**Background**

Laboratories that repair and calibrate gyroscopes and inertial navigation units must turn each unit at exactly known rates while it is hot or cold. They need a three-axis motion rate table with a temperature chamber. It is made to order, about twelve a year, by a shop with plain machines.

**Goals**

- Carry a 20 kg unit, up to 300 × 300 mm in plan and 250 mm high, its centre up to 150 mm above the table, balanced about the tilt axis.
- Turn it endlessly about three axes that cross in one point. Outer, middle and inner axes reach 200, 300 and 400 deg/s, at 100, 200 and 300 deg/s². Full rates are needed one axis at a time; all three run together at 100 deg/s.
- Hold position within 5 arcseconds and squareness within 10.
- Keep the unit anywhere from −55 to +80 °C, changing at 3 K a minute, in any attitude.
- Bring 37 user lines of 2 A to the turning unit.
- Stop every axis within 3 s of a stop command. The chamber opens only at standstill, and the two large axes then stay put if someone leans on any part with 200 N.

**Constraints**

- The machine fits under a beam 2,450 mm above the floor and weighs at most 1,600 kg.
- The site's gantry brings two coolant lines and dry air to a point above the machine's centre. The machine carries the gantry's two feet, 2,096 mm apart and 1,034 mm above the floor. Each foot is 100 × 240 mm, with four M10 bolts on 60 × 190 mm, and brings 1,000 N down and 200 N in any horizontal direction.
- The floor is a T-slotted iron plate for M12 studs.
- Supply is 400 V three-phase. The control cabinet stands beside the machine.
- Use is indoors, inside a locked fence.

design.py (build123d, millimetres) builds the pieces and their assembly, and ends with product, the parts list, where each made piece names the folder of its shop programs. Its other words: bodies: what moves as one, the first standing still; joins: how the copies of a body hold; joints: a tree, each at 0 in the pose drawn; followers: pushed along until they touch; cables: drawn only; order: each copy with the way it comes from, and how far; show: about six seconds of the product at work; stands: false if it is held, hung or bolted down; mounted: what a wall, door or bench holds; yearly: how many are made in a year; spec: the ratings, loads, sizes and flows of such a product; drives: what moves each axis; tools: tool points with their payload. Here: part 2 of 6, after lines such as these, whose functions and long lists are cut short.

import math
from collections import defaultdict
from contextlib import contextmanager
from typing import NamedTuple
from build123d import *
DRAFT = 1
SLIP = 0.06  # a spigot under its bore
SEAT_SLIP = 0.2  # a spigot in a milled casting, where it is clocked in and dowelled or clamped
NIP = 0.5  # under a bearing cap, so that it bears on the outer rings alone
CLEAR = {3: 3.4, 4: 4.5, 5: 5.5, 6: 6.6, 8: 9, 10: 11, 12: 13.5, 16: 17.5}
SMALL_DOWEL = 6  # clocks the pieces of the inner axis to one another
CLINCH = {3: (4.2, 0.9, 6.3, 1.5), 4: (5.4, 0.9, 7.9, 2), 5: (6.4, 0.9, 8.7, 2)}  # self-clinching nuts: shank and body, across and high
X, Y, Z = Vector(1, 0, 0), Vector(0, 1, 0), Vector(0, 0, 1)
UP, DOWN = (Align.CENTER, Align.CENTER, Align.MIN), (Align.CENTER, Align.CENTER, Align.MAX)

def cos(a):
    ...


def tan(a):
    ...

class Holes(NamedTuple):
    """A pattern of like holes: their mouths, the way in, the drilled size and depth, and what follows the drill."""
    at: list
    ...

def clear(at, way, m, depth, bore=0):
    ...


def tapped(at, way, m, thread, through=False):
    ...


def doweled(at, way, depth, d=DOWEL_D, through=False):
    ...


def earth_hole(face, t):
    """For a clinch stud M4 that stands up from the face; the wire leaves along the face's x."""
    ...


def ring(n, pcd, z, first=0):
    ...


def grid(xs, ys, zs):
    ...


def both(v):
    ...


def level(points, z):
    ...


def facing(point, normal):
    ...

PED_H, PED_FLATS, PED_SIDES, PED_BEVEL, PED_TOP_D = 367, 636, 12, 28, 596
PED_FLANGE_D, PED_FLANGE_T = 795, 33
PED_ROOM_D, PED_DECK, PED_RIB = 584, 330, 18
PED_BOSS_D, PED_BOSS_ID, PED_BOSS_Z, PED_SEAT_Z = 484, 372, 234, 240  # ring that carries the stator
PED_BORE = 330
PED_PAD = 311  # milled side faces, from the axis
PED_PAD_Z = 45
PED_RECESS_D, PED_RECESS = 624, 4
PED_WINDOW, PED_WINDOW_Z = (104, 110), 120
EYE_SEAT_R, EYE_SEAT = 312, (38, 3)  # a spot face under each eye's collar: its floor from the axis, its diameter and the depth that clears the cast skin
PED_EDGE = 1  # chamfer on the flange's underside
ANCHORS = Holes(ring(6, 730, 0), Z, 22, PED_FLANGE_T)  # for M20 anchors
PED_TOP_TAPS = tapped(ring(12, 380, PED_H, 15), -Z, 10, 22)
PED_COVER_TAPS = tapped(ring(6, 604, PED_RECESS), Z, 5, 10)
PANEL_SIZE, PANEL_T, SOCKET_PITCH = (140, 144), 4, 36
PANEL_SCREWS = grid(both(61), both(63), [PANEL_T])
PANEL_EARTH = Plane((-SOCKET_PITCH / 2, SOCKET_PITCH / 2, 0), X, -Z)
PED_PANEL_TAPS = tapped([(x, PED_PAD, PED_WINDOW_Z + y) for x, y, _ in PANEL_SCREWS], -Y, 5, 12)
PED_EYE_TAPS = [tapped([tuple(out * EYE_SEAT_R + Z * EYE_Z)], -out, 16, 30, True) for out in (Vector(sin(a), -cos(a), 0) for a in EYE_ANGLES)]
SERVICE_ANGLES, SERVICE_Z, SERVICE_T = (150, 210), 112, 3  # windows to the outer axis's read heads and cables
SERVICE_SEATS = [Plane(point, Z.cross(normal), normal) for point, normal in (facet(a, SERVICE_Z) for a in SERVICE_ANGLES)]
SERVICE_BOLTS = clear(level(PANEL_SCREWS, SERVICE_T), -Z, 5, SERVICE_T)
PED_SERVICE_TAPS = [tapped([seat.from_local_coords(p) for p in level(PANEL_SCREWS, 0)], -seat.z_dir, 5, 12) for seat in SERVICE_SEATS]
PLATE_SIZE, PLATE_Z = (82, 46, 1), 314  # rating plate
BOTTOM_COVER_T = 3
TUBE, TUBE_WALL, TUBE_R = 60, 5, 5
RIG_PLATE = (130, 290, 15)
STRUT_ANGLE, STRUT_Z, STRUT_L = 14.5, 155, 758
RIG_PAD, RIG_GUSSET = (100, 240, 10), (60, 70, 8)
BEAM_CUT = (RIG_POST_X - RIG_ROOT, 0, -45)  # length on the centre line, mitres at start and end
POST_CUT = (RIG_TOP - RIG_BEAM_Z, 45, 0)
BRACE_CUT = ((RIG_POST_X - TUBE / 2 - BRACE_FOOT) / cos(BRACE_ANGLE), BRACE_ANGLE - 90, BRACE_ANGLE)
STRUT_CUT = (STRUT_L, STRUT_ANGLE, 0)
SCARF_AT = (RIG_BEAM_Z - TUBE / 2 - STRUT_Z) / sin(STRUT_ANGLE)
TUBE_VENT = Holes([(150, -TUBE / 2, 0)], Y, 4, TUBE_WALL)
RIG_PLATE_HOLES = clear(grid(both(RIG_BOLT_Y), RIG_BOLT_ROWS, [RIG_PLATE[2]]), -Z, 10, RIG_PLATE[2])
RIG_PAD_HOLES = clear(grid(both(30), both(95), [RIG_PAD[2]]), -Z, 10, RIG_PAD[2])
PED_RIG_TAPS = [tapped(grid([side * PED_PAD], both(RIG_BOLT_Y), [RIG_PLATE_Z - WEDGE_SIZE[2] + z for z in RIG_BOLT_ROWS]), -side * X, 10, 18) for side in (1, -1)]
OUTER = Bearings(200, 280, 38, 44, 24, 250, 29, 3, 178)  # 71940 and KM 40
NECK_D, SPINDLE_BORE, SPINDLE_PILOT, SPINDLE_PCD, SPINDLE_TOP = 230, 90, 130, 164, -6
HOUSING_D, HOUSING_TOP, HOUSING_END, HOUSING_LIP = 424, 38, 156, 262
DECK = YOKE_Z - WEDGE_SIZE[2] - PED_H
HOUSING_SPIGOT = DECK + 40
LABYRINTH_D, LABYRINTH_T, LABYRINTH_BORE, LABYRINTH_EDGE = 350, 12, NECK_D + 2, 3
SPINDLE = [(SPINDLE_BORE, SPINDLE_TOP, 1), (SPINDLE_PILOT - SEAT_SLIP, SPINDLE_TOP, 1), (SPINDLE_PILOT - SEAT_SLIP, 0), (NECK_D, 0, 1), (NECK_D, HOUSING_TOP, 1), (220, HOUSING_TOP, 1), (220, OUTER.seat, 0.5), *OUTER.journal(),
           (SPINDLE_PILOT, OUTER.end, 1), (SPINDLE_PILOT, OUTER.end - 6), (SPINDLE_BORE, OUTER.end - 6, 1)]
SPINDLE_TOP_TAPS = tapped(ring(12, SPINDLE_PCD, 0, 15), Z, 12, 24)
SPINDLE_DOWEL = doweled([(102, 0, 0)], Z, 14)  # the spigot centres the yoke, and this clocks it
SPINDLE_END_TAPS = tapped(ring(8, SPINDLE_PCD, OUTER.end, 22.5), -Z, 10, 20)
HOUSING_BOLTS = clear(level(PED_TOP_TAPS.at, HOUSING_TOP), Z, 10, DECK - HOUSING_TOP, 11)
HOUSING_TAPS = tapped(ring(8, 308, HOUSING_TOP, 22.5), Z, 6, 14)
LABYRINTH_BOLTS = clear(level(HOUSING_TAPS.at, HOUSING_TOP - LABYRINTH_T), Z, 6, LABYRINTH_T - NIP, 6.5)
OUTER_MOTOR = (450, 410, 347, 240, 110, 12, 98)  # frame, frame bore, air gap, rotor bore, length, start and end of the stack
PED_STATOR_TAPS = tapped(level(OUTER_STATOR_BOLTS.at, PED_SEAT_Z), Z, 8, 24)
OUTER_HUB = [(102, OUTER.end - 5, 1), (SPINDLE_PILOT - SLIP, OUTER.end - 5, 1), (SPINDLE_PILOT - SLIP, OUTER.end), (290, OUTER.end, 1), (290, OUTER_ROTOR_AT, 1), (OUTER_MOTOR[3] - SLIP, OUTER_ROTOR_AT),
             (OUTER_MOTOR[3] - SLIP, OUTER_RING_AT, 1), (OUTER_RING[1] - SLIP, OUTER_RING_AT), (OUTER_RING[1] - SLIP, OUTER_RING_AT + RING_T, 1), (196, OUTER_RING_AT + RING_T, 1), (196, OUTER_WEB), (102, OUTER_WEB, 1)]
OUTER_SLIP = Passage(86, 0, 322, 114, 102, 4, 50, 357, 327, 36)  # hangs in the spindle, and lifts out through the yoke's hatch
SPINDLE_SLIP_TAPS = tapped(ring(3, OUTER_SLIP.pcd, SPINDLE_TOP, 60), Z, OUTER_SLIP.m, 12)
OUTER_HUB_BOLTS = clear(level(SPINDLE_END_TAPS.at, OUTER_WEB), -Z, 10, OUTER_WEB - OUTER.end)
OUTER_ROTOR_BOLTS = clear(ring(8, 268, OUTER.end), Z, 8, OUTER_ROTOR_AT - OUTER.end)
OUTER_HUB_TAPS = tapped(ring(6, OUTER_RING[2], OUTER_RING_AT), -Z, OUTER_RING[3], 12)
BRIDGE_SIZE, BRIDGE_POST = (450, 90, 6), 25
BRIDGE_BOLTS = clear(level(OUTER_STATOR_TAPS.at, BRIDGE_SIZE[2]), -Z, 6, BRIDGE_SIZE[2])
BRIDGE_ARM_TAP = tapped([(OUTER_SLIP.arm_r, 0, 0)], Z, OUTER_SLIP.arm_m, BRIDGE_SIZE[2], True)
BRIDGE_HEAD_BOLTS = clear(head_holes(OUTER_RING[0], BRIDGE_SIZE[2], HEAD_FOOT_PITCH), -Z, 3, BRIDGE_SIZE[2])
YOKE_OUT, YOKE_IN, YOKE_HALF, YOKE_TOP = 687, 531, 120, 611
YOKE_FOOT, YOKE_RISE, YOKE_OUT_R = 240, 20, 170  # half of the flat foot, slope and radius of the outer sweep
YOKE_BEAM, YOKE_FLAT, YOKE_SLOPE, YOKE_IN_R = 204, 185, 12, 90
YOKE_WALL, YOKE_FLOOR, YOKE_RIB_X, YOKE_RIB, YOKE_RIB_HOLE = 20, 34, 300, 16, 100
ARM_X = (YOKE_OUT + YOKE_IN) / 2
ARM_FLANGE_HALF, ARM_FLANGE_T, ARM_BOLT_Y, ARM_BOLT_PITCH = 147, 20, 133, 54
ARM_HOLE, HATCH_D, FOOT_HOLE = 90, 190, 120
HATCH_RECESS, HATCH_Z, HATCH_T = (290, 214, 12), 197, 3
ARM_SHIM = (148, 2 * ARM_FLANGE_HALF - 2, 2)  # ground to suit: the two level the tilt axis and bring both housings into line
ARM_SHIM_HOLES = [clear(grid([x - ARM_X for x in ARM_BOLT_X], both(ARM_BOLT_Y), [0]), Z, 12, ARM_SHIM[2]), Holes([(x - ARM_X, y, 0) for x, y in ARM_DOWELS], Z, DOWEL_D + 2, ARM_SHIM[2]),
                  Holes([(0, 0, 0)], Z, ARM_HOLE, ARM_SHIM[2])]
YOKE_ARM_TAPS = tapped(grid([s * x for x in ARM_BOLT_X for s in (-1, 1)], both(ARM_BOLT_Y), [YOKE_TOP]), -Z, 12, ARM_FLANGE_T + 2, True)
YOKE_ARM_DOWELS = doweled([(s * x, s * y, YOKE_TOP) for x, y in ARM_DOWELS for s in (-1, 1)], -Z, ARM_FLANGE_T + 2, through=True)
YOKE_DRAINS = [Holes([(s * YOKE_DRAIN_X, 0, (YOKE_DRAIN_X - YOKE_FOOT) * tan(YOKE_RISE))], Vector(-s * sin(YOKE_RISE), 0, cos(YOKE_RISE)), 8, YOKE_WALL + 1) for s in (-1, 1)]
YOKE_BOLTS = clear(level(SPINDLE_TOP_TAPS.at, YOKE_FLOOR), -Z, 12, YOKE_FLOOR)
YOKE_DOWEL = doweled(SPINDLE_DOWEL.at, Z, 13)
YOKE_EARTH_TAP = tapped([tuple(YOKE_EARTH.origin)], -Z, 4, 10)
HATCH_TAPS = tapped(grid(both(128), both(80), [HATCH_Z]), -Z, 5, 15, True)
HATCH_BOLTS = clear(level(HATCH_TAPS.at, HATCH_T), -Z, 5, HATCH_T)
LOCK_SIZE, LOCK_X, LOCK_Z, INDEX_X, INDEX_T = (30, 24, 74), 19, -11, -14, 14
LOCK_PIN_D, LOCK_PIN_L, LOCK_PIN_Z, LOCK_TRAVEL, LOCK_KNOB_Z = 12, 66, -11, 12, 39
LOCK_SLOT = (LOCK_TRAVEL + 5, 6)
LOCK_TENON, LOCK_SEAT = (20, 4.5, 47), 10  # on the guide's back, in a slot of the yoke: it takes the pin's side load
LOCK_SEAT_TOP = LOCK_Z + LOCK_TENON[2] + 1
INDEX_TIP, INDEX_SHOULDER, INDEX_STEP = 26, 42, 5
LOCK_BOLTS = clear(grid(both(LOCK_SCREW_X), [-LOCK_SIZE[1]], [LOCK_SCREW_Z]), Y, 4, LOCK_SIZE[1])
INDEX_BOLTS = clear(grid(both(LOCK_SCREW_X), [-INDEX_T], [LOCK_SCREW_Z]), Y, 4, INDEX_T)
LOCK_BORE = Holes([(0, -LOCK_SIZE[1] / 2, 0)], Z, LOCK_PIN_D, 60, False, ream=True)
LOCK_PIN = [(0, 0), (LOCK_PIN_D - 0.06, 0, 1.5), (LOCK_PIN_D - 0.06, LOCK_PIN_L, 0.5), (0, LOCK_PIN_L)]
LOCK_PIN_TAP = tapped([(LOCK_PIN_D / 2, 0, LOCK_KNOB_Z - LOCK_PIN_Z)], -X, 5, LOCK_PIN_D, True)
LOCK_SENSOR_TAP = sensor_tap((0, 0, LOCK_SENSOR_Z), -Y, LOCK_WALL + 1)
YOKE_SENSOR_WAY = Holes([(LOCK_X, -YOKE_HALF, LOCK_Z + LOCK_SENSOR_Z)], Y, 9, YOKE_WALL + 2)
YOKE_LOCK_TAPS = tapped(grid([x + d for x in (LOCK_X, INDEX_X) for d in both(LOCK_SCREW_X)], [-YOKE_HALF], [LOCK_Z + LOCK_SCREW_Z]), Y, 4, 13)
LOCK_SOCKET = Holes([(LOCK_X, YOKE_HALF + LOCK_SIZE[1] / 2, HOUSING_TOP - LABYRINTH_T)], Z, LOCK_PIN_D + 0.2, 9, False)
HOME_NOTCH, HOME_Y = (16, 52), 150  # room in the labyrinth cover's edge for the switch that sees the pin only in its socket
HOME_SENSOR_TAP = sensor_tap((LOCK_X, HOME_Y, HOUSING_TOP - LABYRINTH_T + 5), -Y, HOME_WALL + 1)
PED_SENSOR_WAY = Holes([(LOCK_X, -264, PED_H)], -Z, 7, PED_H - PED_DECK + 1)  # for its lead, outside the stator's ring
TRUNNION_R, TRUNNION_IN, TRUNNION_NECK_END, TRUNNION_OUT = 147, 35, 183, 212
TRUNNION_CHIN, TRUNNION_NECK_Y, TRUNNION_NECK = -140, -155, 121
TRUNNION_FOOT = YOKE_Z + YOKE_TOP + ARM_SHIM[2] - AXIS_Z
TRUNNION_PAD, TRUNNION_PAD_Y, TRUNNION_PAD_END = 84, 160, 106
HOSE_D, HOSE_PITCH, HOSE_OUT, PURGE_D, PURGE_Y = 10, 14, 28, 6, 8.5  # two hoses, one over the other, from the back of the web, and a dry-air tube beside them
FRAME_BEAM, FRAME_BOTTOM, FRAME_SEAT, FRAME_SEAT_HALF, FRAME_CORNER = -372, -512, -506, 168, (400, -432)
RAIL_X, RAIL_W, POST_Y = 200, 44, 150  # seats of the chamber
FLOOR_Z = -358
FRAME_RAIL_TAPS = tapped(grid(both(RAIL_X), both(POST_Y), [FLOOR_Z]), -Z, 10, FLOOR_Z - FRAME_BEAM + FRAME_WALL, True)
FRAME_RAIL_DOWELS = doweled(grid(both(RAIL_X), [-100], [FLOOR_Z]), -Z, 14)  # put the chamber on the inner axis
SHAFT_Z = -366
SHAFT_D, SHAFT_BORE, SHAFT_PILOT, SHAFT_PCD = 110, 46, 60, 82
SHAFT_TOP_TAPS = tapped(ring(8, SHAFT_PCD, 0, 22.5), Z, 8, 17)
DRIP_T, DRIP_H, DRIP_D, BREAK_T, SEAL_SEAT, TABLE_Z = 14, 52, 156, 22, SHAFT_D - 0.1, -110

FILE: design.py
HEAT_BREAK = [(SHAFT_BORE, -4, 0.5), (SHAFT_PILOT - 0.1, -4, 0.5), (SHAFT_PILOT - 0.1, 0), (SEAL_SEAT, 0, 1), (SEAL_SEAT, BREAK_T, 1), (SHAFT_PILOT - 0.1, BREAK_T), (SHAFT_PILOT - 0.1, BREAK_T + 4, 0.5), (SHAFT_BORE, BREAK_T + 4, 0.5)]
BREAK_SPACER = (18, 8.5, BREAK_T)  # eight of zirconia, ground as a set, carry the table; the laminate only holds and centres them
CLOCK_AT, DRIP_LEAD_Z = (0, SHAFT_PCD / 2), DRIP_T + 6  # the dowels' line; the heater's lead is potted in its hole
DRIP_HOLES = [clear(level(SHAFT_TOP_TAPS.at, DRIP_H), -Z, 8, DRIP_H), Holes([(SEAL_SEAT / 2, 0, DRIP_LEAD_Z)], -X, 5, (SEAL_SEAT - SHAFT_PILOT) / 2 + 1)]
DRIP_DOWELS = [doweled([(*CLOCK_AT, 0)], Z, 11, SMALL_DOWEL), doweled([(*CLOCK_AT, DRIP_H)], -Z, 10, SMALL_DOWEL)]
BREAK_HOLES = [Holes(level(SHAFT_TOP_TAPS.at, BREAK_T), -Z, BREAK_SPACER[0] + 0.5, BREAK_T), clear([(*CLOCK_AT, BREAK_T)], -Z, SMALL_DOWEL, BREAK_T)]
TABLE_D, TABLE_T, TABLE_PILOT, TABLE_WELL, TABLE_BORE, TABLE_GRID = 360, 30, 4, (120, 13), 70, 50
EXTENSION_Z, EXTENSION_D, EXTENSION_CONE = SHAFT_Z + DRIP_H + BREAK_T, 104, (42, 62)  # the cone leads the seals onto their seats
EXTENSION_PILOT = EXTENSION_D - 0.12  # under the table's recess, with room for the place of the dowel beside it
EXTENSION_L = TABLE_Z - TABLE_T + TABLE_PILOT - EXTENSION_Z
EXTENSION = [(SHAFT_PILOT, 0, 0.5), (SEAL_SEAT, 0, 1), (SEAL_SEAT, EXTENSION_CONE[0]), (EXTENSION_PILOT, EXTENSION_CONE[1]), (EXTENSION_PILOT, EXTENSION_L, 1), (SHAFT_BORE, EXTENSION_L, 1), (SHAFT_BORE, 5), (SHAFT_PILOT, 5)]
EXTENSION_BOLTS = Holes(level(SHAFT_TOP_TAPS.at, EXTENSION_L), -Z, CLEAR[8], EXTENSION_L, bore=(15, EXTENSION_L - 32))  # the eight bolt bores
EXTENSION_TAPS = tapped(ring(4, 88, EXTENSION_L, 45), -Z, 6, 14)
EXTENSION_DOWELS = [doweled([(*CLOCK_AT, 0)], Z, 10, SMALL_DOWEL), doweled([(*CLOCK_AT, EXTENSION_L)], -Z, 13, SMALL_DOWEL)]
DSUB_CUTOUT, DSUB_PITCH, DSUB_FLAT = (57, 11.4, 12), 63.5, 76  # D-sub 37, shell size C
DSUB_SEAT = Plane((0, -50, 106), Z, -Y)  # a flat on the shaft's side: the plug lies under the table, which stays free
DSUB_TAPS = tapped([DSUB_SEAT.from_local_coords((x, 0, 0)) for x in both(DSUB_PITCH / 2)], Y, 3, 7)
DSUB_WAY = Holes([tuple(DSUB_SEAT.origin)], Y, 11, -DSUB_SEAT.origin.Y - SHAFT_BORE / 2 + 1)
TABLE_DOWELS = [doweled([(*CLOCK_AT, TABLE_PILOT)], Z, 9, SMALL_DOWEL), doweled(grid(both(2.5 * TABLE_GRID), [0], [TABLE_T]), -Z, 12, 8)]  # to its shaft, and two 8 H7 as the payload's datum
TABLE_BOLTS = clear(level(EXTENSION_TAPS.at, TABLE_T - TABLE_WELL[1]), -Z, 6, TABLE_T - TABLE_WELL[1] - TABLE_PILOT, 6.5)
TABLE_TAPS = tapped([p for p in grid(range(-150, 151, TABLE_GRID), range(-150, 151, TABLE_GRID), [TABLE_T]) if 65 < math.hypot(*p[:2]) < 165], -Z, 6, 14)  # M6 on a 50 grid for the unit under test
TABLE_LID_TAPS = tapped(ring(4, 100, TABLE_T - TABLE_WELL[1]), -Z, 4, 8)
TABLE_LID, TABLE_GASKET = (118, 3), (113, 76, 3)
TABLE_LEDGE_D, TABLE_LEDGE = 114, 2.1  # under the lid's rim: it leaves the gasket squeezed by 30%
TABLE_LID_BOLTS = clear(level(TABLE_LID_TAPS.at, TABLE_LID[1]), -Z, 4, TABLE_LID[1])
DRIVE_COVER, DRIVE_COVER_T, DRIVE_COVER_LIP = (270, 310, 134), 1.5, 22
FRAME_COVER_TAPS = tapped(grid(both(DRIVE_COVER[0] / 2 + 13), both(110), [FRAME_SEAT]), Z, 5, 10)
DRIVE_COVER_BOLTS = clear(level(FRAME_COVER_TAPS.at, FRAME_SEAT - DRIVE_COVER_T), Z, 5, DRIVE_COVER_T)

# ---------------------------------------------------------------- chamber (in the middle frame's coordinates)
SKIN = 2
FRONT_HALF, FRONT_TOP, FRONT_Y, STEP_Y, REAR_Y, STEP = 350, 500, -225, -30, 208, 28
REAR_HALF, REAR_TOP = FRONT_HALF + STEP, FRONT_TOP + STEP
GASKET_T, GASKET_GAP, GASKET_W = 8, 5.5, (20, 12)  # soft foam, squeezed by 31%: some 930 N on the door, half of it on the latches
DOOR_Y, DOOR_EDGE_R, LID_Y = -335, 12, 276
DOOR_BACK, LID_FRONT = FRONT_Y - GASKET_GAP, REAR_Y + GASKET_GAP
LINER_T, LINER_HALF, LINER_FLOOR, LINER_ROOF, BREAKER_GAP = 1, 251, -263, 401, 12
LINER_INSET = 0.5  # the liners of door and rear cover lie on the rims of their pans
LINER_MID = (LINER_FLOOR + LINER_ROOF) / 2
CAVITY = (2 * LINER_HALF, LINER_ROOF - LINER_FLOOR)
JOINT_T, JOINT_W = 6, 30
COLLAR_D, COLLAR_HOLE, COLLAR_NECK, COLLAR_BORE, SEAL = 180, 166, 152, 146, (110, 130, 12)
COLLAR_L = LINER_FLOOR - FLOOR_Z - SKIN
COLLAR = [(164, 0, 0.5), (COLLAR_D, 0, 0.5), (COLLAR_D, COLLAR_L, 0.5), (COLLAR_NECK - 0.4, COLLAR_L), (COLLAR_NECK - 0.4, COLLAR_L + LINER_T), (COLLAR_BORE, COLLAR_L + LINER_T, 0.5), (COLLAR_BORE, 24, 1), (164, 24)]
COLLAR_TAPS = tapped(ring(4, 166, COLLAR_L, 45), -Z, 4, 13)
CARRIER_L, CARRIER_FLANGE, CARRIER_FLOAT = 76, 6, 1.5  # the seals' carrier goes in last, finds its place on the shaft, and is then clamped
CARRIER = [(SEAL[1], -CARRIER_L, 1), (COLLAR_BORE - 2 * CARRIER_FLOAT, -CARRIER_L, 1), (COLLAR_BORE - 2 * CARRIER_FLOAT, 0), (COLLAR_D, 0, 0.5), (COLLAR_D, CARRIER_FLANGE, 0.5), (SEAL[1], CARRIER_FLANGE, 1),
           (SEAL[1], CARRIER_FLANGE - SEAL[2]), (113, CARRIER_FLANGE - SEAL[2]), (113, SEAL[2] - CARRIER_L), (SEAL[1], SEAL[2] - CARRIER_L)]
CARRIER_HOLES = Holes(level(COLLAR_TAPS.at, CARRIER_FLANGE), -Z, COLLAR_TAPS.tap + 2 * CARRIER_FLOAT, CARRIER_FLANGE)
SEAL_RING = (178, 118, 2)  # clamps the carrier, and keeps its upper seal in
SEAL_RING_BOLTS = clear(level(COLLAR_TAPS.at, SEAL_RING[2]), -Z, 4, SEAL_RING[2])
FLOOR_BAR, SHELL_MID = (50, 425, 12), (FRONT_Y + REAR_Y) / 2  # over the frame's rails from wall to wall: welded to the rear shell's floor, and clamped on the front shell's
FLOOR_BAR_HOLES = [clear(grid([0], [y - SHELL_MID for y in both(POST_Y)], [FLOOR_BAR[2]]), -Z, 10, FLOOR_BAR[2]), doweled([(0, FRAME_RAIL_DOWELS.at[0][1] - SHELL_MID, FLOOR_BAR[2])], -Z, FLOOR_BAR[2], through=True)]
POST_D, POST_L = 36, COLLAR_L - FLOOR_BAR[2]
POST = [(11, 0), (POST_D, 0, 0.5), (POST_D, POST_L, 0.5), (11, POST_L)]
# On a shaft of 20, the blower's wheel would whirl at 6400 rpm, 2.3 times its speed. Its motor and its sleeve are centred by one bore, in a plate welded under the roof.
BLOWER_Y, BLOWER_SHAFT, BLOWER_FLANGE, BLOWER_PITCH, BLOWER_PILOT, BLOWER_PLATE, SLEEVE_D = 90, 20, 110, 92, 5, (160, 224, 6), 36
BLOWER_PLATE_BORE = Holes([(0, 0, BLOWER_PLATE[2])], -Z, SLEEVE_D + 0.3, BLOWER_PLATE[2])
BLOWER_TAPS = tapped(grid(both(BLOWER_PITCH / 2), both(BLOWER_PITCH / 2), [BLOWER_PLATE[2]]), -Z, 5, BLOWER_PLATE[2], True)
SLEEVE_L, SLEEVE_BORE = REAR_TOP - BLOWER_PILOT - LINER_ROOF, BLOWER_SHAFT + 4
SLEEVE = [(SLEEVE_BORE, 0), (SLEEVE_D, 0, 0.5), (SLEEVE_D, SLEEVE_L, 0.5), (SLEEVE_BORE, SLEEVE_L)]
DUCT_AT, FEED_AT, PROBE_WAY_X, DOOR_WAY_AT, HOSE_GLAND = (120, 15), (160, 70), 160, (-130, -150), (150, 300)  # where the conduits end
WALL_GLAND, GROMMET = (32, 8, 36, 31), (40, 32, 48, 2.2, 0.8, 42)  # thread, its length, flats, height; hole, bore, flange, its thickness, skin, barb
IN_DUCT = {"heater": (0, -6, 8), "air probe": (8, 3, 4), "breather": (-6, 4, 5)}  # place and diameter of each
IN_ROOF = [(x, -y, d) for x, y, d in IN_DUCT.values()]
IN_PORT = {"heater": (-5, 4, 8), "board": (5, 4, 8), "earth": (0, -4, 4)}
HOSE_PAIR = [(0, z, HOSE_D) for z in both(HOSE_PITCH / 2)]
# Foam is poured in at one hole in each floor while the air leaves by the other, and both are then plugged
SHELL_POURS, DOOR_POURS, LID_POURS = grid(both(300), [100], [FLOOR_Z]), grid(both(200), [-283], [FLOOR_Z]), grid(both(200), [244], [FLOOR_Z])
DOOR_VENTS = grid(both(250), [-276], [FRONT_TOP])
STEP_SCREWS = grid([s * x for x in (210, 257, 304, 351) for s in (-1, 1)], [0], [FRONT_TOP + 17]) + grid(both(FRONT_HALF + 17), [0], (460, 330, -300))
STEP_BOLTS = clear([(x, STEP_Y - SKIN, z) for x, _, z in STEP_SCREWS], Y, 4, SKIN)
JOINT_TAPS = tapped([(x, STEP_Y, z) for x, _, z in STEP_SCREWS], Y, 4, JOINT_T, True)
FRONT_EYES, REAR_EYES = grid(both(246), [-203], [FRONT_TOP]), grid(both(262), [168], [REAR_TOP])
EYE_PLATE = (80, 32, 10)  # welded under each lifting eye
EYE_PLATE_TAP = tapped([(0, 0, EYE_PLATE[2])], -Z, 10, EYE_PLATE[2], True)
MOUNT_BOLTS = clear(level(FRAME_RAIL_TAPS.at, LINER_FLOOR + LINER_T), -Z, 10, LINER_T)
LID_SCREWS = grid(both(305), [LID_Y], (-315, 460))
LID_POST_D, LID_POST_L = 20, LID_Y - SKIN - REAR_Y  # the cover's screws clamp through these, and they set the gaskets' squeeze
LID_POST = [(CLEAR[5], 0), (LID_POST_D, 0, 0.5), (LID_POST_D, LID_POST_L, 0.5), (CLEAR[5], LID_POST_L)]
LOOP_X, LOOP_Y, LOOP_Z, LOOP_FLANGE = 466, (156, 250), 492, 40  # black conduit to the rear cover
# door
PANEL_HALF, PANEL_THICK = 221, 8
WINDOW, WINDOW_Z, WINDOW_RIM, WINDOW_RIM_T = (244, 182, 14), 41, 8, 4
LAMP_Z, LAMP_D, LAMP_BODY = -147, 84, 32
HINGE_Z, HINGE_SIZE, HINGE_T, HINGE_KNUCKLE, HINGE_HOLES = (-250, 390), (75, 100), 2.5, 12, (24, (-36, 0, 36))
SEAM_Y = FRONT_Y - GASKET_GAP / 2
DOOR_SWING = 105
LATCH_Z, LATCH_Y, KEEPER_Y, LATCH_CASE, KEEPER_SIZE, LATCH_SCREW_Z = -145, -256, -206, (-294, -233, 84, 19), (26, 70, 19), 27
TOGGLE_Z, TOGGLE_Y, TOGGLE_HOLES, CATCH_REACH, CATCH_HOLES = 345, -246, grid((-20, -36), both(16), [0]), 29.5, (17, 9)
TOGGLE_T, TOGGLE_W, TOGGLE_PIVOT, BAIL_PIVOT, BAIL_WIRE, BAIL_W = 1.5, 21, (0, 0, 10), (-8, 0, 7.4), 3.5, 26.5
SWITCH_X, SWITCH_Y, SWITCH_SIZE, STRIKER_Y, STRIKER = 312, -198, (30, 46, 22), -238, (30, 30, 22)
PLUNGER, PLUNGER_Z, PLUNGER_TRAVEL = (8, 34), 13, 3
LEAD_Z, LEAD_Y = (-170, -100), (-246, -209)  # door lead on the hinge side
GUARD_LOCK, GUARD_AT, GUARD_SCREW_X = (140, 35, 35), (265, -203.5), 25  # under the chamber's front edge, with its tongue under the door
TONGUE_AT, TONGUE_FOOT, TONGUE_BLADE, TONGUE_SCREW_X = (315, -254), (36, 24, 3), (16, 57, 3), 11
# fan housing
HOOD_HALF, HOOD_TOP_HALF, HOOD_EAVE, HOOD_TOP, HOOD_T, HOOD_LIP = (190, 183), (157, 150), 628, 655, 1.5, 19
FAN_AT, FAN_SIZE, FAN_PITCH, GUARD_RINGS, GUARD_SLOT, GUARD_SPOKE = [(84, y) for y in both(86)], (120, 25), 105, range(16, 60, 8), 5, 7
GRILLE, GRILLE_SLOT, GRILLE_COLUMNS, GRILLE_Z = (344, 98), 5, 36, 567
HOOD_SCREW_X = (-176, -105, -28, 28, 105, 176)
HOOD_GLAND = (-160, 516)
HOOD_BOLTS = [clear(grid(HOOD_SCREW_X, [-HOOD_HALF[1] - 12], [FRONT_TOP + HOOD_T]), -Z, 4, HOOD_T), clear(grid(HOOD_SCREW_X[1::3], [HOOD_HALF[1] + 12], [REAR_TOP + HOOD_T]), -Z, 4, HOOD_T)]
FAN_STUDS = [(x + d, y + d, HOOD_TOP) for x, y in FAN_AT for d in both(FAN_PITCH / 2)]
BOARD_SIZE, BOARD_AT, BOARD_POST = (100, 70, 1.6), (-40, -110), 10
BOARD_PLUGS = {"J1": (30, 25), "J2": (5, 25), "J3": (-12, 25), "J4": (-29, 25), "J5": (33, -25), "J6": (10, -25), "J7": (-10, -25), "J8": (-30, -25), "J9": (20, -25)}
BOARD_HOLES = grid(both(BOARD_SIZE[0] / 2 - 5), both(BOARD_SIZE[1] / 2 - 5), [BOARD_SIZE[2]])
# air handling under the liner's roof
BAFFLE_Z, BAFFLE_Y, BAFFLE_WALL, BAFFLE_LIP, INLET_D, INLET_SLOT = 230, (-219, 210), 169, 22, 110, 5
COIL_Y, COIL_SIZE, HEATER_Y, HEATER_SIZE, OUTLET_Y, OUTLET_SLOT = -45, (420, 60, 130), -115, (420, 40, 110), -180, (8, 44)
WHEEL_SIZE, WHEEL_Z, PROBE_AT = (140, 60), 240, (205, -180)
HEATER_STRIP, CUTOUT_X = 4, -152  # the cut-out sits on a strip across the heater's fins, and feels them with no air moving and at any tilt
COIL_STUB = (-180, 70, 17, 30)  # the coil's two stubs point to the rear cover: their place and reach, and the flats and length of their unions
COVER_PROBE = (200, LID_FRONT, 100)
# Corrugated conduits lie in the walls before the foam is poured, so that every line can be drawn in and out afterwards; they are drawn smooth
WIDE_CONDUIT, NARROW_CONDUIT, CHASE_X, CHASE_Z = (31.6, 26.5, 55), (15.8, 12, 25), 317, 455  # outside, bore, bend; the middle of the side walls and of the roof
GLAND_END, FITTING_END, LEAD_END = WALL_GLAND[1] - LINER_T, REAR_HALF - 13, 8 - FRONT_HALF  # where the threads of the fittings end in the foam
CONDUITS = {
    "Feed conduit": ([(REAR_HALF - SKIN, 0, 0), (CHASE_X, 0, 0), (CHASE_X, 0, CHASE_Z), (*FEED_AT, CHASE_Z), (*FEED_AT, REAR_TOP - SKIN)], WIDE_CONDUIT),
    "Hose conduit": ([(SKIN - REAR_HALF, 0, 0), (-CHASE_X, 0, 0), (-CHASE_X, *HOSE_GLAND), (-LINER_HALF - GLAND_END, *HOSE_GLAND)], WIDE_CONDUIT),
    "Roof conduit": ([(*DUCT_AT, REAR_TOP - SKIN), (*DUCT_AT, LINER_ROOF + GLAND_END)], WIDE_CONDUIT),
    "Probe conduit": ([(PROBE_WAY_X, LOOP_Y[0], REAR_TOP + 4), (PROBE_WAY_X, LOOP_Y[0], LOOP_Z), (FITTING_END, LOOP_Y[0], LOOP_Z)], NARROW_CONDUIT),
    "Lead conduit": ([(*DOOR_WAY_AT, FRONT_TOP + 4), (*DOOR_WAY_AT, CHASE_Z), (-300, LEAD_Y[1], CHASE_Z), (-300, LEAD_Y[1], LEAD_Z[1]), (LEAD_END, LEAD_Y[1], LEAD_Z[1])], NARROW_CONDUIT),
    "Door conduit": ([(LEAD_END, LEAD_Y[0], LEAD_Z[0]), (-220, LEAD_Y[0], LEAD_Z[0]), (-170, LEAD_Y[0], LAMP_Z), (-LAMP_BODY / 2 - 0.5, LEAD_Y[0], LAMP_Z)], NARROW_CONDUIT),
    "Cover conduit": ([(FITTING_END, LOOP_Y[1], LOOP_Z), (COVER_PROBE[0], LOOP_Y[1], LOOP_Z), (COVER_PROBE[0], LOOP_Y[1] + 10, COVER_PROBE[2]), (COVER_PROBE[0], LID_FRONT + 8, COVER_PROBE[2])], NARROW_CONDUIT),
}
WINDOW_LEAD = [(0, LEAD_Y[0], LAMP_Z + LAMP_BODY / 2), (0, LEAD_Y[0], WINDOW_Z - WINDOW[1] / 2)]  # foamed in with its window
BAFFLE_BOLTS = clear(grid(both(195), (COIL_Y, HEATER_Y), [BAFFLE_Z]), Z, 5, LINER_T)
BAFFLE_SCREW_Y, BAFFLE_SCREW_Z = (-150, 130), BAFFLE_Z - 13
# earth studs: under the fan housing, on the baffle, and for the straps to the door and the rear cover
CHAMBER_EARTH, BAFFLE_EARTH = Plane((60, -70, FRONT_TOP), Y, Z), Plane((232, -165, BAFFLE_Z + LINER_T), Y, Z)
DOOR_STRAP = [Plane((-FRONT_HALF, y, 320), -Z, -X) for y in (-252, -211)]
LID_STRAP = [Plane((-REAR_HALF, y, 490), -Z, -X) for y in (235, 190)]


def side_taps(side, m, points, half=FRONT_HALF):
    return tapped([(side * half, y, z) for y, z in points], -side * X, m, SKIN, True)


def clinch_holes(patterns):
    return [Holes(h.at, h.way, CLINCH[h.tap][0], h.depth) for h in patterns]


def hinge_taps(side):
    return side_taps(-1, 5, [(SEAM_Y + side * HINGE_HOLES[0], z + d) for z in HINGE_Z for d in HINGE_HOLES[1]])


KEEPER_TAPS = side_taps(1, 5, [(KEEPER_Y, LATCH_Z + d) for d in both(LATCH_SCREW_Z)])
CATCH_TAPS = side_taps(1, 4, [(TOGGLE_Y + CATCH_REACH + CATCH_HOLES[0], TOGGLE_Z + d) for d in both(CATCH_HOLES[1])])
SWITCH_TAPS = tapped(grid([SWITCH_X + d for d in both(10)], [SWITCH_Y], [FRONT_TOP]), -Z, 4, SKIN, True)
BOARD_TAPS = tapped([(BOARD_AT[0] + x, BOARD_AT[1] + y, FRONT_TOP) for x, y, _ in BOARD_HOLES], -Z, 3, SKIN, True)
GUARD_TAPS = tapped(grid([GUARD_AT[0] + d for d in both(GUARD_SCREW_X)], [GUARD_AT[1]], [FLOOR_Z]), Z, 5, SKIN, True)
FRONT_SHELL_NUTS = [hinge_taps(1), KEEPER_TAPS, CATCH_TAPS, SWITCH_TAPS, BOARD_TAPS, GUARD_TAPS, tapped(level(HOOD_BOLTS[0].at, FRONT_TOP), -Z, 4, SKIN, True)]
BLOWER_BOLTS = clear([(x, y + BLOWER_Y, REAR_TOP) for x, y, _ in BLOWER_TAPS.at], -Z, 5, SKIN)
REAR_SHELL_NUTS = [tapped([(x, REAR_Y, z) for x, _, z in LID_SCREWS], -Y, 5, SKIN, True), tapped(level(HOOD_BOLTS[1].at, REAR_TOP), -Z, 4, SKIN, True)]
LATCH_TAPS = side_taps(1, 5, [(LATCH_CASE[0] + 11, LATCH_Z + d) for d in both(LATCH_SCREW_Z)])
TOGGLE_TAPS = side_taps(1, 4, [(TOGGLE_Y + y, TOGGLE_Z + z) for y, z, _ in TOGGLE_HOLES])
STRIKER_TAPS = tapped(grid([SWITCH_X + d for d in both(7)], [STRIKER_Y - 20], [FRONT_TOP]), -Z, 4, SKIN, True)
TONGUE_TAPS = tapped(grid([TONGUE_AT[0] + d for d in both(TONGUE_SCREW_X)], [TONGUE_AT[1] - 3], [FLOOR_Z]), Z, 4, SKIN, True)
DOOR_NUTS = [hinge_taps(-1), LATCH_TAPS, TOGGLE_TAPS, STRIKER_TAPS, TONGUE_TAPS]
STRIKER_BOLTS = clear(grid(both(7), [-20], [SKIN]), -Z, 4, SKIN)
LINER_NUTS = [tapped([(side * (LINER_HALF - LINER_T), y, BAFFLE_SCREW_Z) for y in BAFFLE_SCREW_Y], side * X, 5, LINER_T, True) for side in (1, -1)]


# ================================================================ features
def corners(profile):
    """A turned section (diameter, station, chamfer) as radius and station, with its chamfers cut."""
    points, out = [Vector(p[0] / 2, p[1]) for p in profile], []
    for k, (p, row) in enumerate(zip(points, profile)):
        out += [p + (points[(k + step) % len(points)] - p).normalized() * row[2] for step in (-1, 1)] if len(row) > 2 else [p]
    return [(p.X, p.Y) for p in out]


def outline(points, on=Plane.XY, radii=None):
    """A polygon; radii rounds the corners with those numbers."""
    with BuildSketch(on) as sketch:
        with BuildLine():
            Polyline(*points, close=True)
        make_face()
        for k, r in (radii or {}).items():
            fillet(sketch.vertices().sort_by_distance(points[k])[0], r)
    return sketch.sketch


def section(profile):
    return outline(corners(profile), Plane.XZ)


def oblong(size, at=(0, 0), on=Plane.XY, r=0):
    with BuildSketch(on) as sketch:
        with Locations(at):
            RectangleRounded(size[0], size[1], r) if r else Rectangle(size[0], size[1])
    return sketch.sketch


def drill(*patterns):
    for h in patterns:
        with Locations(*[facing(p, -h.way) for p in h.at]):
            if h.depth > h.thread:
                Cylinder(h.d / 2, h.depth, align=DOWN, mode=Mode.SUBTRACT)
            if h.tap:
                Cylinder(h.tap / 2, h.thread, align=DOWN, mode=Mode.SUBTRACT)
            if h.bore:
                Cylinder(h.bore[0] / 2, h.bore[1], align=DOWN, mode=Mode.SUBTRACT)


def pierce(points, way, d, depth=SKIN):
    drill(Holes(points, way, d, depth))


def block(xs, ys, zs, mode=Mode.ADD):
    with Locations((sum(xs) / 2, sum(ys) / 2, sum(zs) / 2)):
        Box(abs(xs[1] - xs[0]), abs(ys[1] - ys[0]), abs(zs[1] - zs[0]), mode=mode)


def barrel(d, z0, z1, mode=Mode.ADD, on=Plane.XY, at=(0, 0)):
    with Locations(on.location * Pos(*at, min(z0, z1))):
        Cylinder(d / 2, abs(z1 - z0), align=UP, mode=mode)


def turned(profile, *patterns):
    with BuildPart() as piece:
        revolve(section(profile), Axis.Z)
        drill(*patterns)
    return piece.part


def plate(size, r, *patterns):
    with BuildPart() as piece:
        extrude(oblong(size, r=r), size[2])
        drill(*patterns)
    return piece.part


def disc(d, bore, t, *patterns):
    with BuildPart() as piece:
        barrel(d, 0, t)
        if bore:
            barrel(bore, 0, t, Mode.SUBTRACT)
        drill(*patterns)
    return piece.part


def swept(way, d, bore, bend):
    """A tube through the corners of its way."""
    with BuildPart() as tube:
        with BuildLine():
            path = FilletPolyline(*way, radius=bend) if len(way) > 2 else Line(*way)
        with BuildSketch(Plane(path @ 0, z_dir=path % 0)):
            Circle(d / 2)
            if bore:
                Circle(bore / 2, mode=Mode.SUBTRACT)
        sweep(path=path)
    return tube.part


def alongside(way, offset, bend):
    """The corners, each with its radius, of a line that keeps its place beside the middle of such a tube."""
    points, offset = [Vector(p) for p in way], Vector(offset)
    line = [tuple(points[0] + offset)]
    for a, b, c in zip(points, points[1:], points[2:]):
        into, out = (b - a).normalized(), (c - b).normalized()
        mitre, inward = (into + out).normalized(), (out - into * into.dot(out)).normalized()
        line.append((*(b + offset - into * offset.dot(mitre) / into.dot(mitre)), bend - offset.dot(inward)))
        offset = offset - mitre * 2 * offset.dot(mitre)
    return [*line, tuple(points[-1] + offset)]


def in_conduit(name, offset=(0, 0, 0)):
    way, (_, _, bend) = CONDUITS[name]
    return alongside(way, offset, bend)


def leaf(on, points, t):
    """A flat stretch of sheet; the metal lies on the plane's +z side."""
    extrude(outline(points, on), t, dir=on.z_dir)


def fold(on, half, angle, t, r):
    """A bend where the plane's x axis lies, toward its +z for a positive angle. Gives the plane on which the sheet runs on along y."""
    axis = Axis(on.from_local_coords((0, 0, t + r if angle > 0 else -r)), on.x_dir * (1 if angle > 0 else -1))
    edge = Plane(on.origin, on.x_dir, -on.y_dir)
    revolve(outline([(-half, 0), (half, 0), (half, t), (-half, t)], edge), axis, abs(angle))
    return Plane(Vertex(*on.origin).rotate(axis, abs(angle)).center(), on.x_dir, on.z_dir.rotate(Axis((0, 0, 0), axis.direction), abs(angle)))


def flange(on, half, length, t):
    """A plain stretch of sheet. Gives the plane at its far edge."""
    leaf(on, [(-half, 0), (half, 0), (half, length), (-half, length)], t)
    return ahead(on, length)


def ahead(on, length):
    return Plane(on.from_local_coords((0, length, 0)), on.x_dir, on.z_dir)


def rim(on, angle, reach):
    """The plane at the edge of a base that lies reach from its middle; angle 0 is its +y edge."""
    return ahead(Plane(on.location * Rot(0, 0, angle)), reach)


def tray(on, size, depths, t, side_r=0):
    """A pan with four walls (+y, -x, -y, +x) whose corners are closed by welding. Gives the plane at the top of each wall."""
    set_back = (2 * t, side_r or 2 * t)
    half = (size[0] / 2 - set_back[1], size[1] / 2 - set_back[0])
    leaf(on, [(-half[0], -half[1]), (half[0], -half[1]), (half[0], half[1]), (-half[0], half[1])], t)
    tops = []
    for k, depth in enumerate(depths):
        wall = fold(rim(on, 90 * k, half[1 - k % 2]), half[k % 2], 90, t, set_back[k % 2] - t)
        wide, high = size[k % 2] / 2 - t - 0.15, depth - set_back[k % 2]
        cut = (set_back[1] - set_back[0]) * (k % 2 == 0)
        right = [(wide - 0.6 * cut, 0), (wide, cut), (wide, high)] if cut else [(wide, 0), (wide, high)]
        leaf(wall, right + [(-x, y) for x, y in reversed(right)], t)
        tops.append(ahead(wall, high))
    return tops


def upright(y, z, normal):
    """A plane across the chamber's depth, with its y up the chamber."""
    return Plane((0, y, z), X * -normal, Y * normal)


def mitred(profile, cut, reach, on=Plane.XY):
    """A length of stock along x, sawn at both ends as seen on the plane."""
    length, start, end = cut
    with BuildPart() as bar:
        extrude(Pos(-2 * reach, 0, 0) * profile, length + 4 * reach, dir=X)
        extrude(outline([(-reach * tan(start), -reach), (length - reach * tan(end), -reach), (length + reach * tan(end), reach), (reach * tan(start), reach)], on), 2 * reach, both=True, mode=Mode.INTERSECT)
    return bar.part


# ================================================================ pedestal and outriggers
def pedestal_body():
    with BuildPart() as body:
        with BuildSketch(Plane.XY.offset(PED_FLANGE_T)):
            RegularPolygon(PED_FLATS / 2, PED_SIDES, major_radius=False, rotation=180 / PED_SIDES)
        extrude(amount=PED_H - PED_FLANGE_T, taper=DRAFT)
        revolve(section([(PED_TOP_D, PED_H), (PED_TOP_D + 4 * PED_BEVEL, PED_H), (PED_TOP_D + 4 * PED_BEVEL, PED_H - 2 * PED_BEVEL)]), Axis.Z, mode=Mode.SUBTRACT)
        Cone(PED_FLANGE_D / 2, PED_FLANGE_D / 2 - PED_FLANGE_T * tan(2 * DRAFT), PED_FLANGE_T, align=UP)
        fillet(body.edges().filter_by(GeomType.CIRCLE).sort_by(SortBy.RADIUS)[-2], 4)
        fillet(body.edges().filter_by(GeomType.LINE).filter_by_position(Axis.Z, PED_FLANGE_T - 0.1, PED_FLANGE_T + 0.1), 4)
    return body.part


def pedestal_room():
    """The cored inside, with six ribs between the wall and the stator's ring."""
    lean = 2 * tan(1.5 * DRAFT)
    with BuildPart() as room:
        points = [(0, 0), (PED_ROOM_D, 0), (PED_ROOM_D - lean * PED_DECK, PED_DECK), (PED_BOSS_D + 6, PED_DECK), (PED_BOSS_D, PED_BOSS_Z), (PED_BOSS_ID, PED_BOSS_Z), (PED_BOSS_ID - 6, PED_DECK), (0, PED_DECK)]
        revolve(outline([(d / 2, z) for d, z in points], Plane.XZ, {2: 10, 3: 10, 6: 8}), Axis.Z)
        with Locations((0, 0, PED_BOSS_Z + 12)):
            with PolarLocations((PED_BOSS_D + PED_ROOM_D) / 4, 6, start_angle=15):
                Box((PED_ROOM_D - PED_BOSS_D) / 2 + 12, PED_RIB, PED_H, align=UP, mode=Mode.SUBTRACT)
        extrude(oblong(PED_WINDOW, (0, PED_WINDOW_Z), Plane.XZ, 12), -PED_FLATS / 2 - 30)
        for seat in SERVICE_SEATS:
            extrude(oblong(PED_WINDOW, on=seat, r=12), 40, both=True)
    return room.part


def make_pedestal():
    with BuildPart() as pedestal:
        add(pedestal_body())
        add(pedestal_room(), mode=Mode.SUBTRACT)
        barrel(PED_BORE, PED_DECK - 1, PED_H, Mode.SUBTRACT)
        revolve(section([(0, PED_BOSS_Z), (OUTER_MOTOR[0] + 2, PED_BOSS_Z), (OUTER_MOTOR[0], PED_BOSS_Z + 1), (OUTER_MOTOR[0], PED_SEAT_Z), (0, PED_SEAT_Z)]), Axis.Z, mode=Mode.SUBTRACT)
        barrel(PED_RECESS_D, 0, PED_RECESS, Mode.SUBTRACT)
        chamfer(pedestal.faces().sort_by(Axis.Z)[0].edges(), PED_EDGE)
        for h in PED_EYE_TAPS:
            pierce(h.at, -h.way, *EYE_SEAT)
        with PolarLocations(PED_PAD + 20, 3, angular_range=270):
            with Locations((0, 0, PED_PAD_Z)):
                Box(40, PED_FLATS, PED_H, align=UP, mode=Mode.SUBTRACT)
        drill(ANCHORS, PED_TOP_TAPS, PED_COVER_TAPS, PED_STATOR_TAPS, PED_PANEL_TAPS, PED_SENSOR_WAY, *PED_RIG_TAPS, *PED_EYE_TAPS, *PED_SERVICE_TAPS)
    return pedestal.part


BOTTOM_COVER_BOLTS = clear(level(PED_COVER_TAPS.at, 0), Z, 5, BOTTOM_COVER_T)
PANEL_BOLTS = clear(PANEL_SCREWS, -Z, 5, PANEL_T)
PANEL_TAPS = tapped(grid(*[(-SOCKET_PITCH, 0, SOCKET_PITCH)] * 2, [PANEL_T]), -Z, 25, PANEL_T, True)  # M25 x 1.5 for M23 sockets


def make_bottom_cover():
    return disc(PED_RECESS_D - 3, 0, BOTTOM_COVER_T, BOTTOM_COVER_BOLTS)


def make_connector_panel():
    return plate((*PANEL_SIZE, PANEL_T), 6, PANEL_BOLTS, PANEL_TAPS, earth_hole(PANEL_EARTH, PANEL_T))


def make_service_cover():
    return plate((*PANEL_SIZE, SERVICE_T), 6, SERVICE_BOLTS)


def make_rating_plate():
    return plate(PLATE_SIZE, 2)


def tube(cut, scarf=False):
    with BuildSketch(Plane.YZ) as profile:
        RectangleRounded(TUBE, TUBE, TUBE_R)
        Rectangle(TUBE - 2 * TUBE_WALL, TUBE - 2 * TUBE_WALL, mode=Mode.SUBTRACT)
    with BuildPart() as piece:
        add(mitred(profile.sketch, cut, TUBE))
        if scarf:  # lies under the beam
            with Locations(Location((SCARF_AT, 0, 0), (0, 0, -STRUT_ANGLE))):
                Box(8 * TUBE, 2 * TUBE, 2 * TUBE, align=(Align.CENTER, Align.MIN, Align.CENTER), mode=Mode.SUBTRACT)
        drill(TUBE_VENT)
    return piece.part


def make_outrigger_beam():
    return tube(BEAM_CUT)


def make_outrigger_post():
    return tube(POST_CUT)

def make_outrigger_brace():
    return tube(BRACE_CUT)


def make_outrigger_strut():
    return tube(STRUT_CUT, scarf=True)


def make_outrigger_plate():
    return plate(RIG_PLATE, 6, RIG_PLATE_HOLES)


def make_outrigger_pad():
    return plate(RIG_PAD, 5, RIG_PAD_HOLES)


def make_outrigger_gusset():
    wide, high, t = RIG_GUSSET
    with BuildPart() as gusset:
        leaf(Plane.XY, [(0, 0), (0, -high), (t, -high), (wide, -t), (wide, 0)], t)
    return gusset.part


# ================================================================ outer axis
def make_bearing_housing():
    with BuildPart() as housing:
        revolve(section([(OUTER.od, HOUSING_TOP, 1), (HOUSING_D, HOUSING_TOP, 1), (HOUSING_D, DECK), (PED_BORE - SEAT_SLIP, DECK), (PED_BORE - SEAT_SLIP, HOUSING_SPIGOT), (PED_BORE - 4, HOUSING_SPIGOT),
                         (PED_BORE - 4, HOUSING_END, 1), (HOUSING_LIP, HOUSING_END), (HOUSING_LIP, OUTER.back), (OUTER.od, OUTER.back)]), Axis.Z)
        drill(HOUSING_BOLTS, HOUSING_TAPS)
    return housing.part


def make_labyrinth_cover():
    top, bore = HOUSING_TOP - LABYRINTH_T, LABYRINTH_BORE
    with BuildPart() as cover:
        revolve(section([(bore, top), (LABYRINTH_D, top, LABYRINTH_EDGE), (LABYRINTH_D, HOUSING_TOP - NIP), (OUTER.od - 0.2, HOUSING_TOP - NIP), (OUTER.od - 0.2, OUTER.seat, 1), (HOUSING_LIP, OUTER.seat), (HOUSING_LIP, OUTER.seat - 3), (bore, OUTER.seat - 3)]), Axis.Z)
        extrude(oblong(HOME_NOTCH, (LOCK_X, HOME_Y + HOME_NOTCH[1] / 2), Plane.XY.offset(top - 1), 3), LABYRINTH_T + 2, mode=Mode.SUBTRACT)
        drill(LABYRINTH_BOLTS, LOCK_SOCKET, HOME_SENSOR_TAP)
    return cover.part


def make_spindle():
    return turned(SPINDLE, SPINDLE_TOP_TAPS, SPINDLE_DOWEL, SPINDLE_END_TAPS, SPINDLE_SLIP_TAPS)


def make_spindle_inner_spacer():
    return turned(OUTER.spacers()[0])


def make_spindle_outer_spacer():
    return turned(OUTER.spacers()[1])


def make_spindle_hub():
    return turned(OUTER_HUB, OUTER_HUB_BOLTS, OUTER_ROTOR_BOLTS, OUTER_HUB_TAPS)


def make_encoder_bridge():
    return plate(BRIDGE_SIZE, 8, BRIDGE_BOLTS, BRIDGE_ARM_TAP, BRIDGE_HEAD_BOLTS, Holes([(0, 0, 0)], Z, OUTER_SLIP.stub_d + 6, BRIDGE_SIZE[2]))


# ================================================================ yoke
def yoke_outline(inset=0, floor=0, top=YOKE_TOP):
    """The fork as seen from the front, or the room inside its walls."""
    out, inner = YOKE_OUT - inset, YOKE_IN + inset
    foot = YOKE_FOOT + (floor - inset / cos(YOKE_RISE)) / tan(YOKE_RISE)
    flat = YOKE_FLAT + inset * tan(YOKE_SLOPE / 2)
    right = [(foot, floor), (out, floor + (out - foot) * tan(YOKE_RISE)), (out, top), (inner, top), (inner, YOKE_BEAM - inset + (inner - flat) * tan(YOKE_SLOPE)), (flat, YOKE_BEAM - inset)]
    return outline(right + [(-x, z) for x, z in reversed(right)], Plane.XZ, {1: YOKE_OUT_R - inset, 10: YOKE_OUT_R - inset, 4: YOKE_IN_R + inset, 7: YOKE_IN_R + inset})


def yoke_body(stock=5):
    """As cast: with stock on the foot and the arm tops."""
    with BuildPart() as body:
        extrude(yoke_outline(0, -stock, YOKE_TOP + stock), YOKE_HALF, both=True, taper=DRAFT)
        fillet([e for face in body.faces().filter_by(Axis.Y) for e in face.edges() if e.center().Z < YOKE_TOP], 4)
        for side in (-1, 1):
            extrude(oblong((YOKE_OUT - YOKE_IN, ARM_FLANGE_T + stock + 2), (side * ARM_X, YOKE_TOP + (stock - ARM_FLANGE_T - 2) / 2), Plane.XZ), ARM_FLANGE_HALF, both=True, taper=DRAFT)
    return body.part


def yoke_room(prints=10):
    """The cored inside, with two pierced ribs and the four openings."""
    with BuildPart() as room:
        extrude(yoke_outline(YOKE_WALL, YOKE_FLOOR, YOKE_TOP - ARM_FLANGE_T), YOKE_HALF - YOKE_WALL, both=True)
        fillet([e for face in room.faces().filter_by(Axis.Y) for e in face.edges()], 6)
        for side in (-1, 1):
            block([side * YOKE_RIB_X + d for d in both(YOKE_RIB / 2)], both(YOKE_HALF), (0, 2 * YOKE_BEAM), Mode.SUBTRACT)
            barrel(YOKE_RIB_HOLE, side * YOKE_RIB_X - YOKE_RIB, side * YOKE_RIB_X + YOKE_RIB, on=Plane.YZ, at=(0, 0.6 * YOKE_BEAM))
            barrel(ARM_HOLE, YOKE_TOP - 2 * ARM_FLANGE_T, YOKE_TOP + prints, at=(side * ARM_X, 0))
        barrel(HATCH_D, YOKE_BEAM - 2 * YOKE_WALL, YOKE_BEAM + prints)
        barrel(FOOT_HOLE, -prints, 2 * YOKE_FLOOR)
    return room.part


def make_yoke():
    with BuildPart() as yoke:
        add(yoke_body())
        block(both(YOKE_OUT + 1), both(ARM_FLANGE_HALF + 1), (0, YOKE_TOP), Mode.INTERSECT)
        add(yoke_room(), mode=Mode.SUBTRACT)
        barrel(SPINDLE_PILOT, 0, 7, Mode.SUBTRACT)
        extrude(oblong(HATCH_RECESS, on=Plane.XY.offset(HATCH_Z), r=HATCH_RECESS[2]), YOKE_BEAM - HATCH_Z + 1, mode=Mode.SUBTRACT)
        extrude(oblong((LOCK_TENON[0], 2 * LOCK_SEAT), (LOCK_X, -YOKE_HALF), r=LOCK_SEAT / 2), LOCK_SEAT_TOP, mode=Mode.SUBTRACT)
        drill(YOKE_BOLTS, YOKE_DOWEL, YOKE_ARM_TAPS, YOKE_ARM_DOWELS, HATCH_TAPS, YOKE_LOCK_TAPS, YOKE_EARTH_TAP, YOKE_SENSOR_WAY, *YOKE_DRAINS)
    return yoke.part


def make_arm_shim():
    return plate(ARM_SHIM, 2, *ARM_SHIM_HOLES)


def make_yoke_hatch():
    return plate((HATCH_RECESS[0] - 2, HATCH_RECESS[1] - 2, HATCH_T), HATCH_RECESS[2], HATCH_BOLTS)


def make_stow_guide():
    wide, deep, high = LOCK_SIZE
    with BuildPart() as guide:
        block(both(wide / 2), (-deep, 0), (0, high))
        block(both((LOCK_TENON[0] - SLIP) / 2), (0, LOCK_TENON[1]), (0, LOCK_TENON[2]))
        with BuildSketch(Plane.YZ):  # the slot's ends stop the thumb screw
            with Locations((-deep / 2, LOCK_KNOB_Z - LOCK_TRAVEL / 2)):
                SlotOverall(*LOCK_SLOT, rotation=90)
        extrude(amount=wide / 2, mode=Mode.SUBTRACT)
        drill(LOCK_BORE, LOCK_BOLTS, LOCK_SENSOR_TAP)
    return guide.part


def make_stow_pin():
    return turned(LOCK_PIN, LOCK_PIN_TAP)


INDEX_POINT = [(-LOCK_SIZE[0] / 2, INDEX_SHOULDER), (0, INDEX_TIP), (LOCK_SIZE[0] / 2, INDEX_SHOULDER)]


def make_index_block():
    wide, _, high = LOCK_SIZE
    with BuildPart() as index:
        block(both(wide / 2), (INDEX_STEP - INDEX_T, 0), (0, high))
        extrude(outline([*INDEX_POINT, (wide / 2, high), (-wide / 2, high)], Plane.XZ), INDEX_T, dir=-Y)
        drill(INDEX_BOLTS)
    return index.part


# ================================================================ trunnions
def d_shape(r, right, on=Plane.XY):
    """A round top on straight sides; right: the corners of one side, downward."""
    with BuildSketch(on) as sketch:
        with BuildLine():
            ThreePointArc((r, 0), (0, r), (-r, 0))
            Polyline((-r, 0), *[(-x, y) for x, y in right], *reversed(right), (r, 0))
        make_face()
    return sketch.sketch


def trunnion_body(stock=4):
    """As cast: with stock on the outer face, the foot, the bolt ledges and the arch's pad."""
    start, ledge = TRUNNION_IN, TRUNNION_FOOT + ARM_FLANGE_T + stock + 1
    on, chin = Plane.XY.offset(start), [(TRUNNION_R, TRUNNION_CHIN), (TRUNNION_NECK, TRUNNION_NECK_Y)]
    with BuildPart() as body:
        extrude(d_shape(TRUNNION_R, chin, on), TRUNNION_OUT + stock - start, dir=Z, taper=DRAFT)
        extrude(outline([(TRUNNION_NECK, TRUNNION_CHIN), (TRUNNION_NECK, ledge), (ARM_FLANGE_HALF, ledge), (ARM_FLANGE_HALF, TRUNNION_FOOT - stock - 1), (-ARM_FLANGE_HALF, TRUNNION_FOOT - stock - 1),
                         (-ARM_FLANGE_HALF, ledge), (-TRUNNION_NECK, ledge), (-TRUNNION_NECK, TRUNNION_CHIN)][::-1], on), TRUNNION_NECK_END - start, dir=Z, taper=DRAFT)
        extrude(oblong((2 * TRUNNION_PAD, 60), (0, TRUNNION_PAD_Y + stock - 30), on), TRUNNION_PAD_END - start, taper=DRAFT)
    return body.part
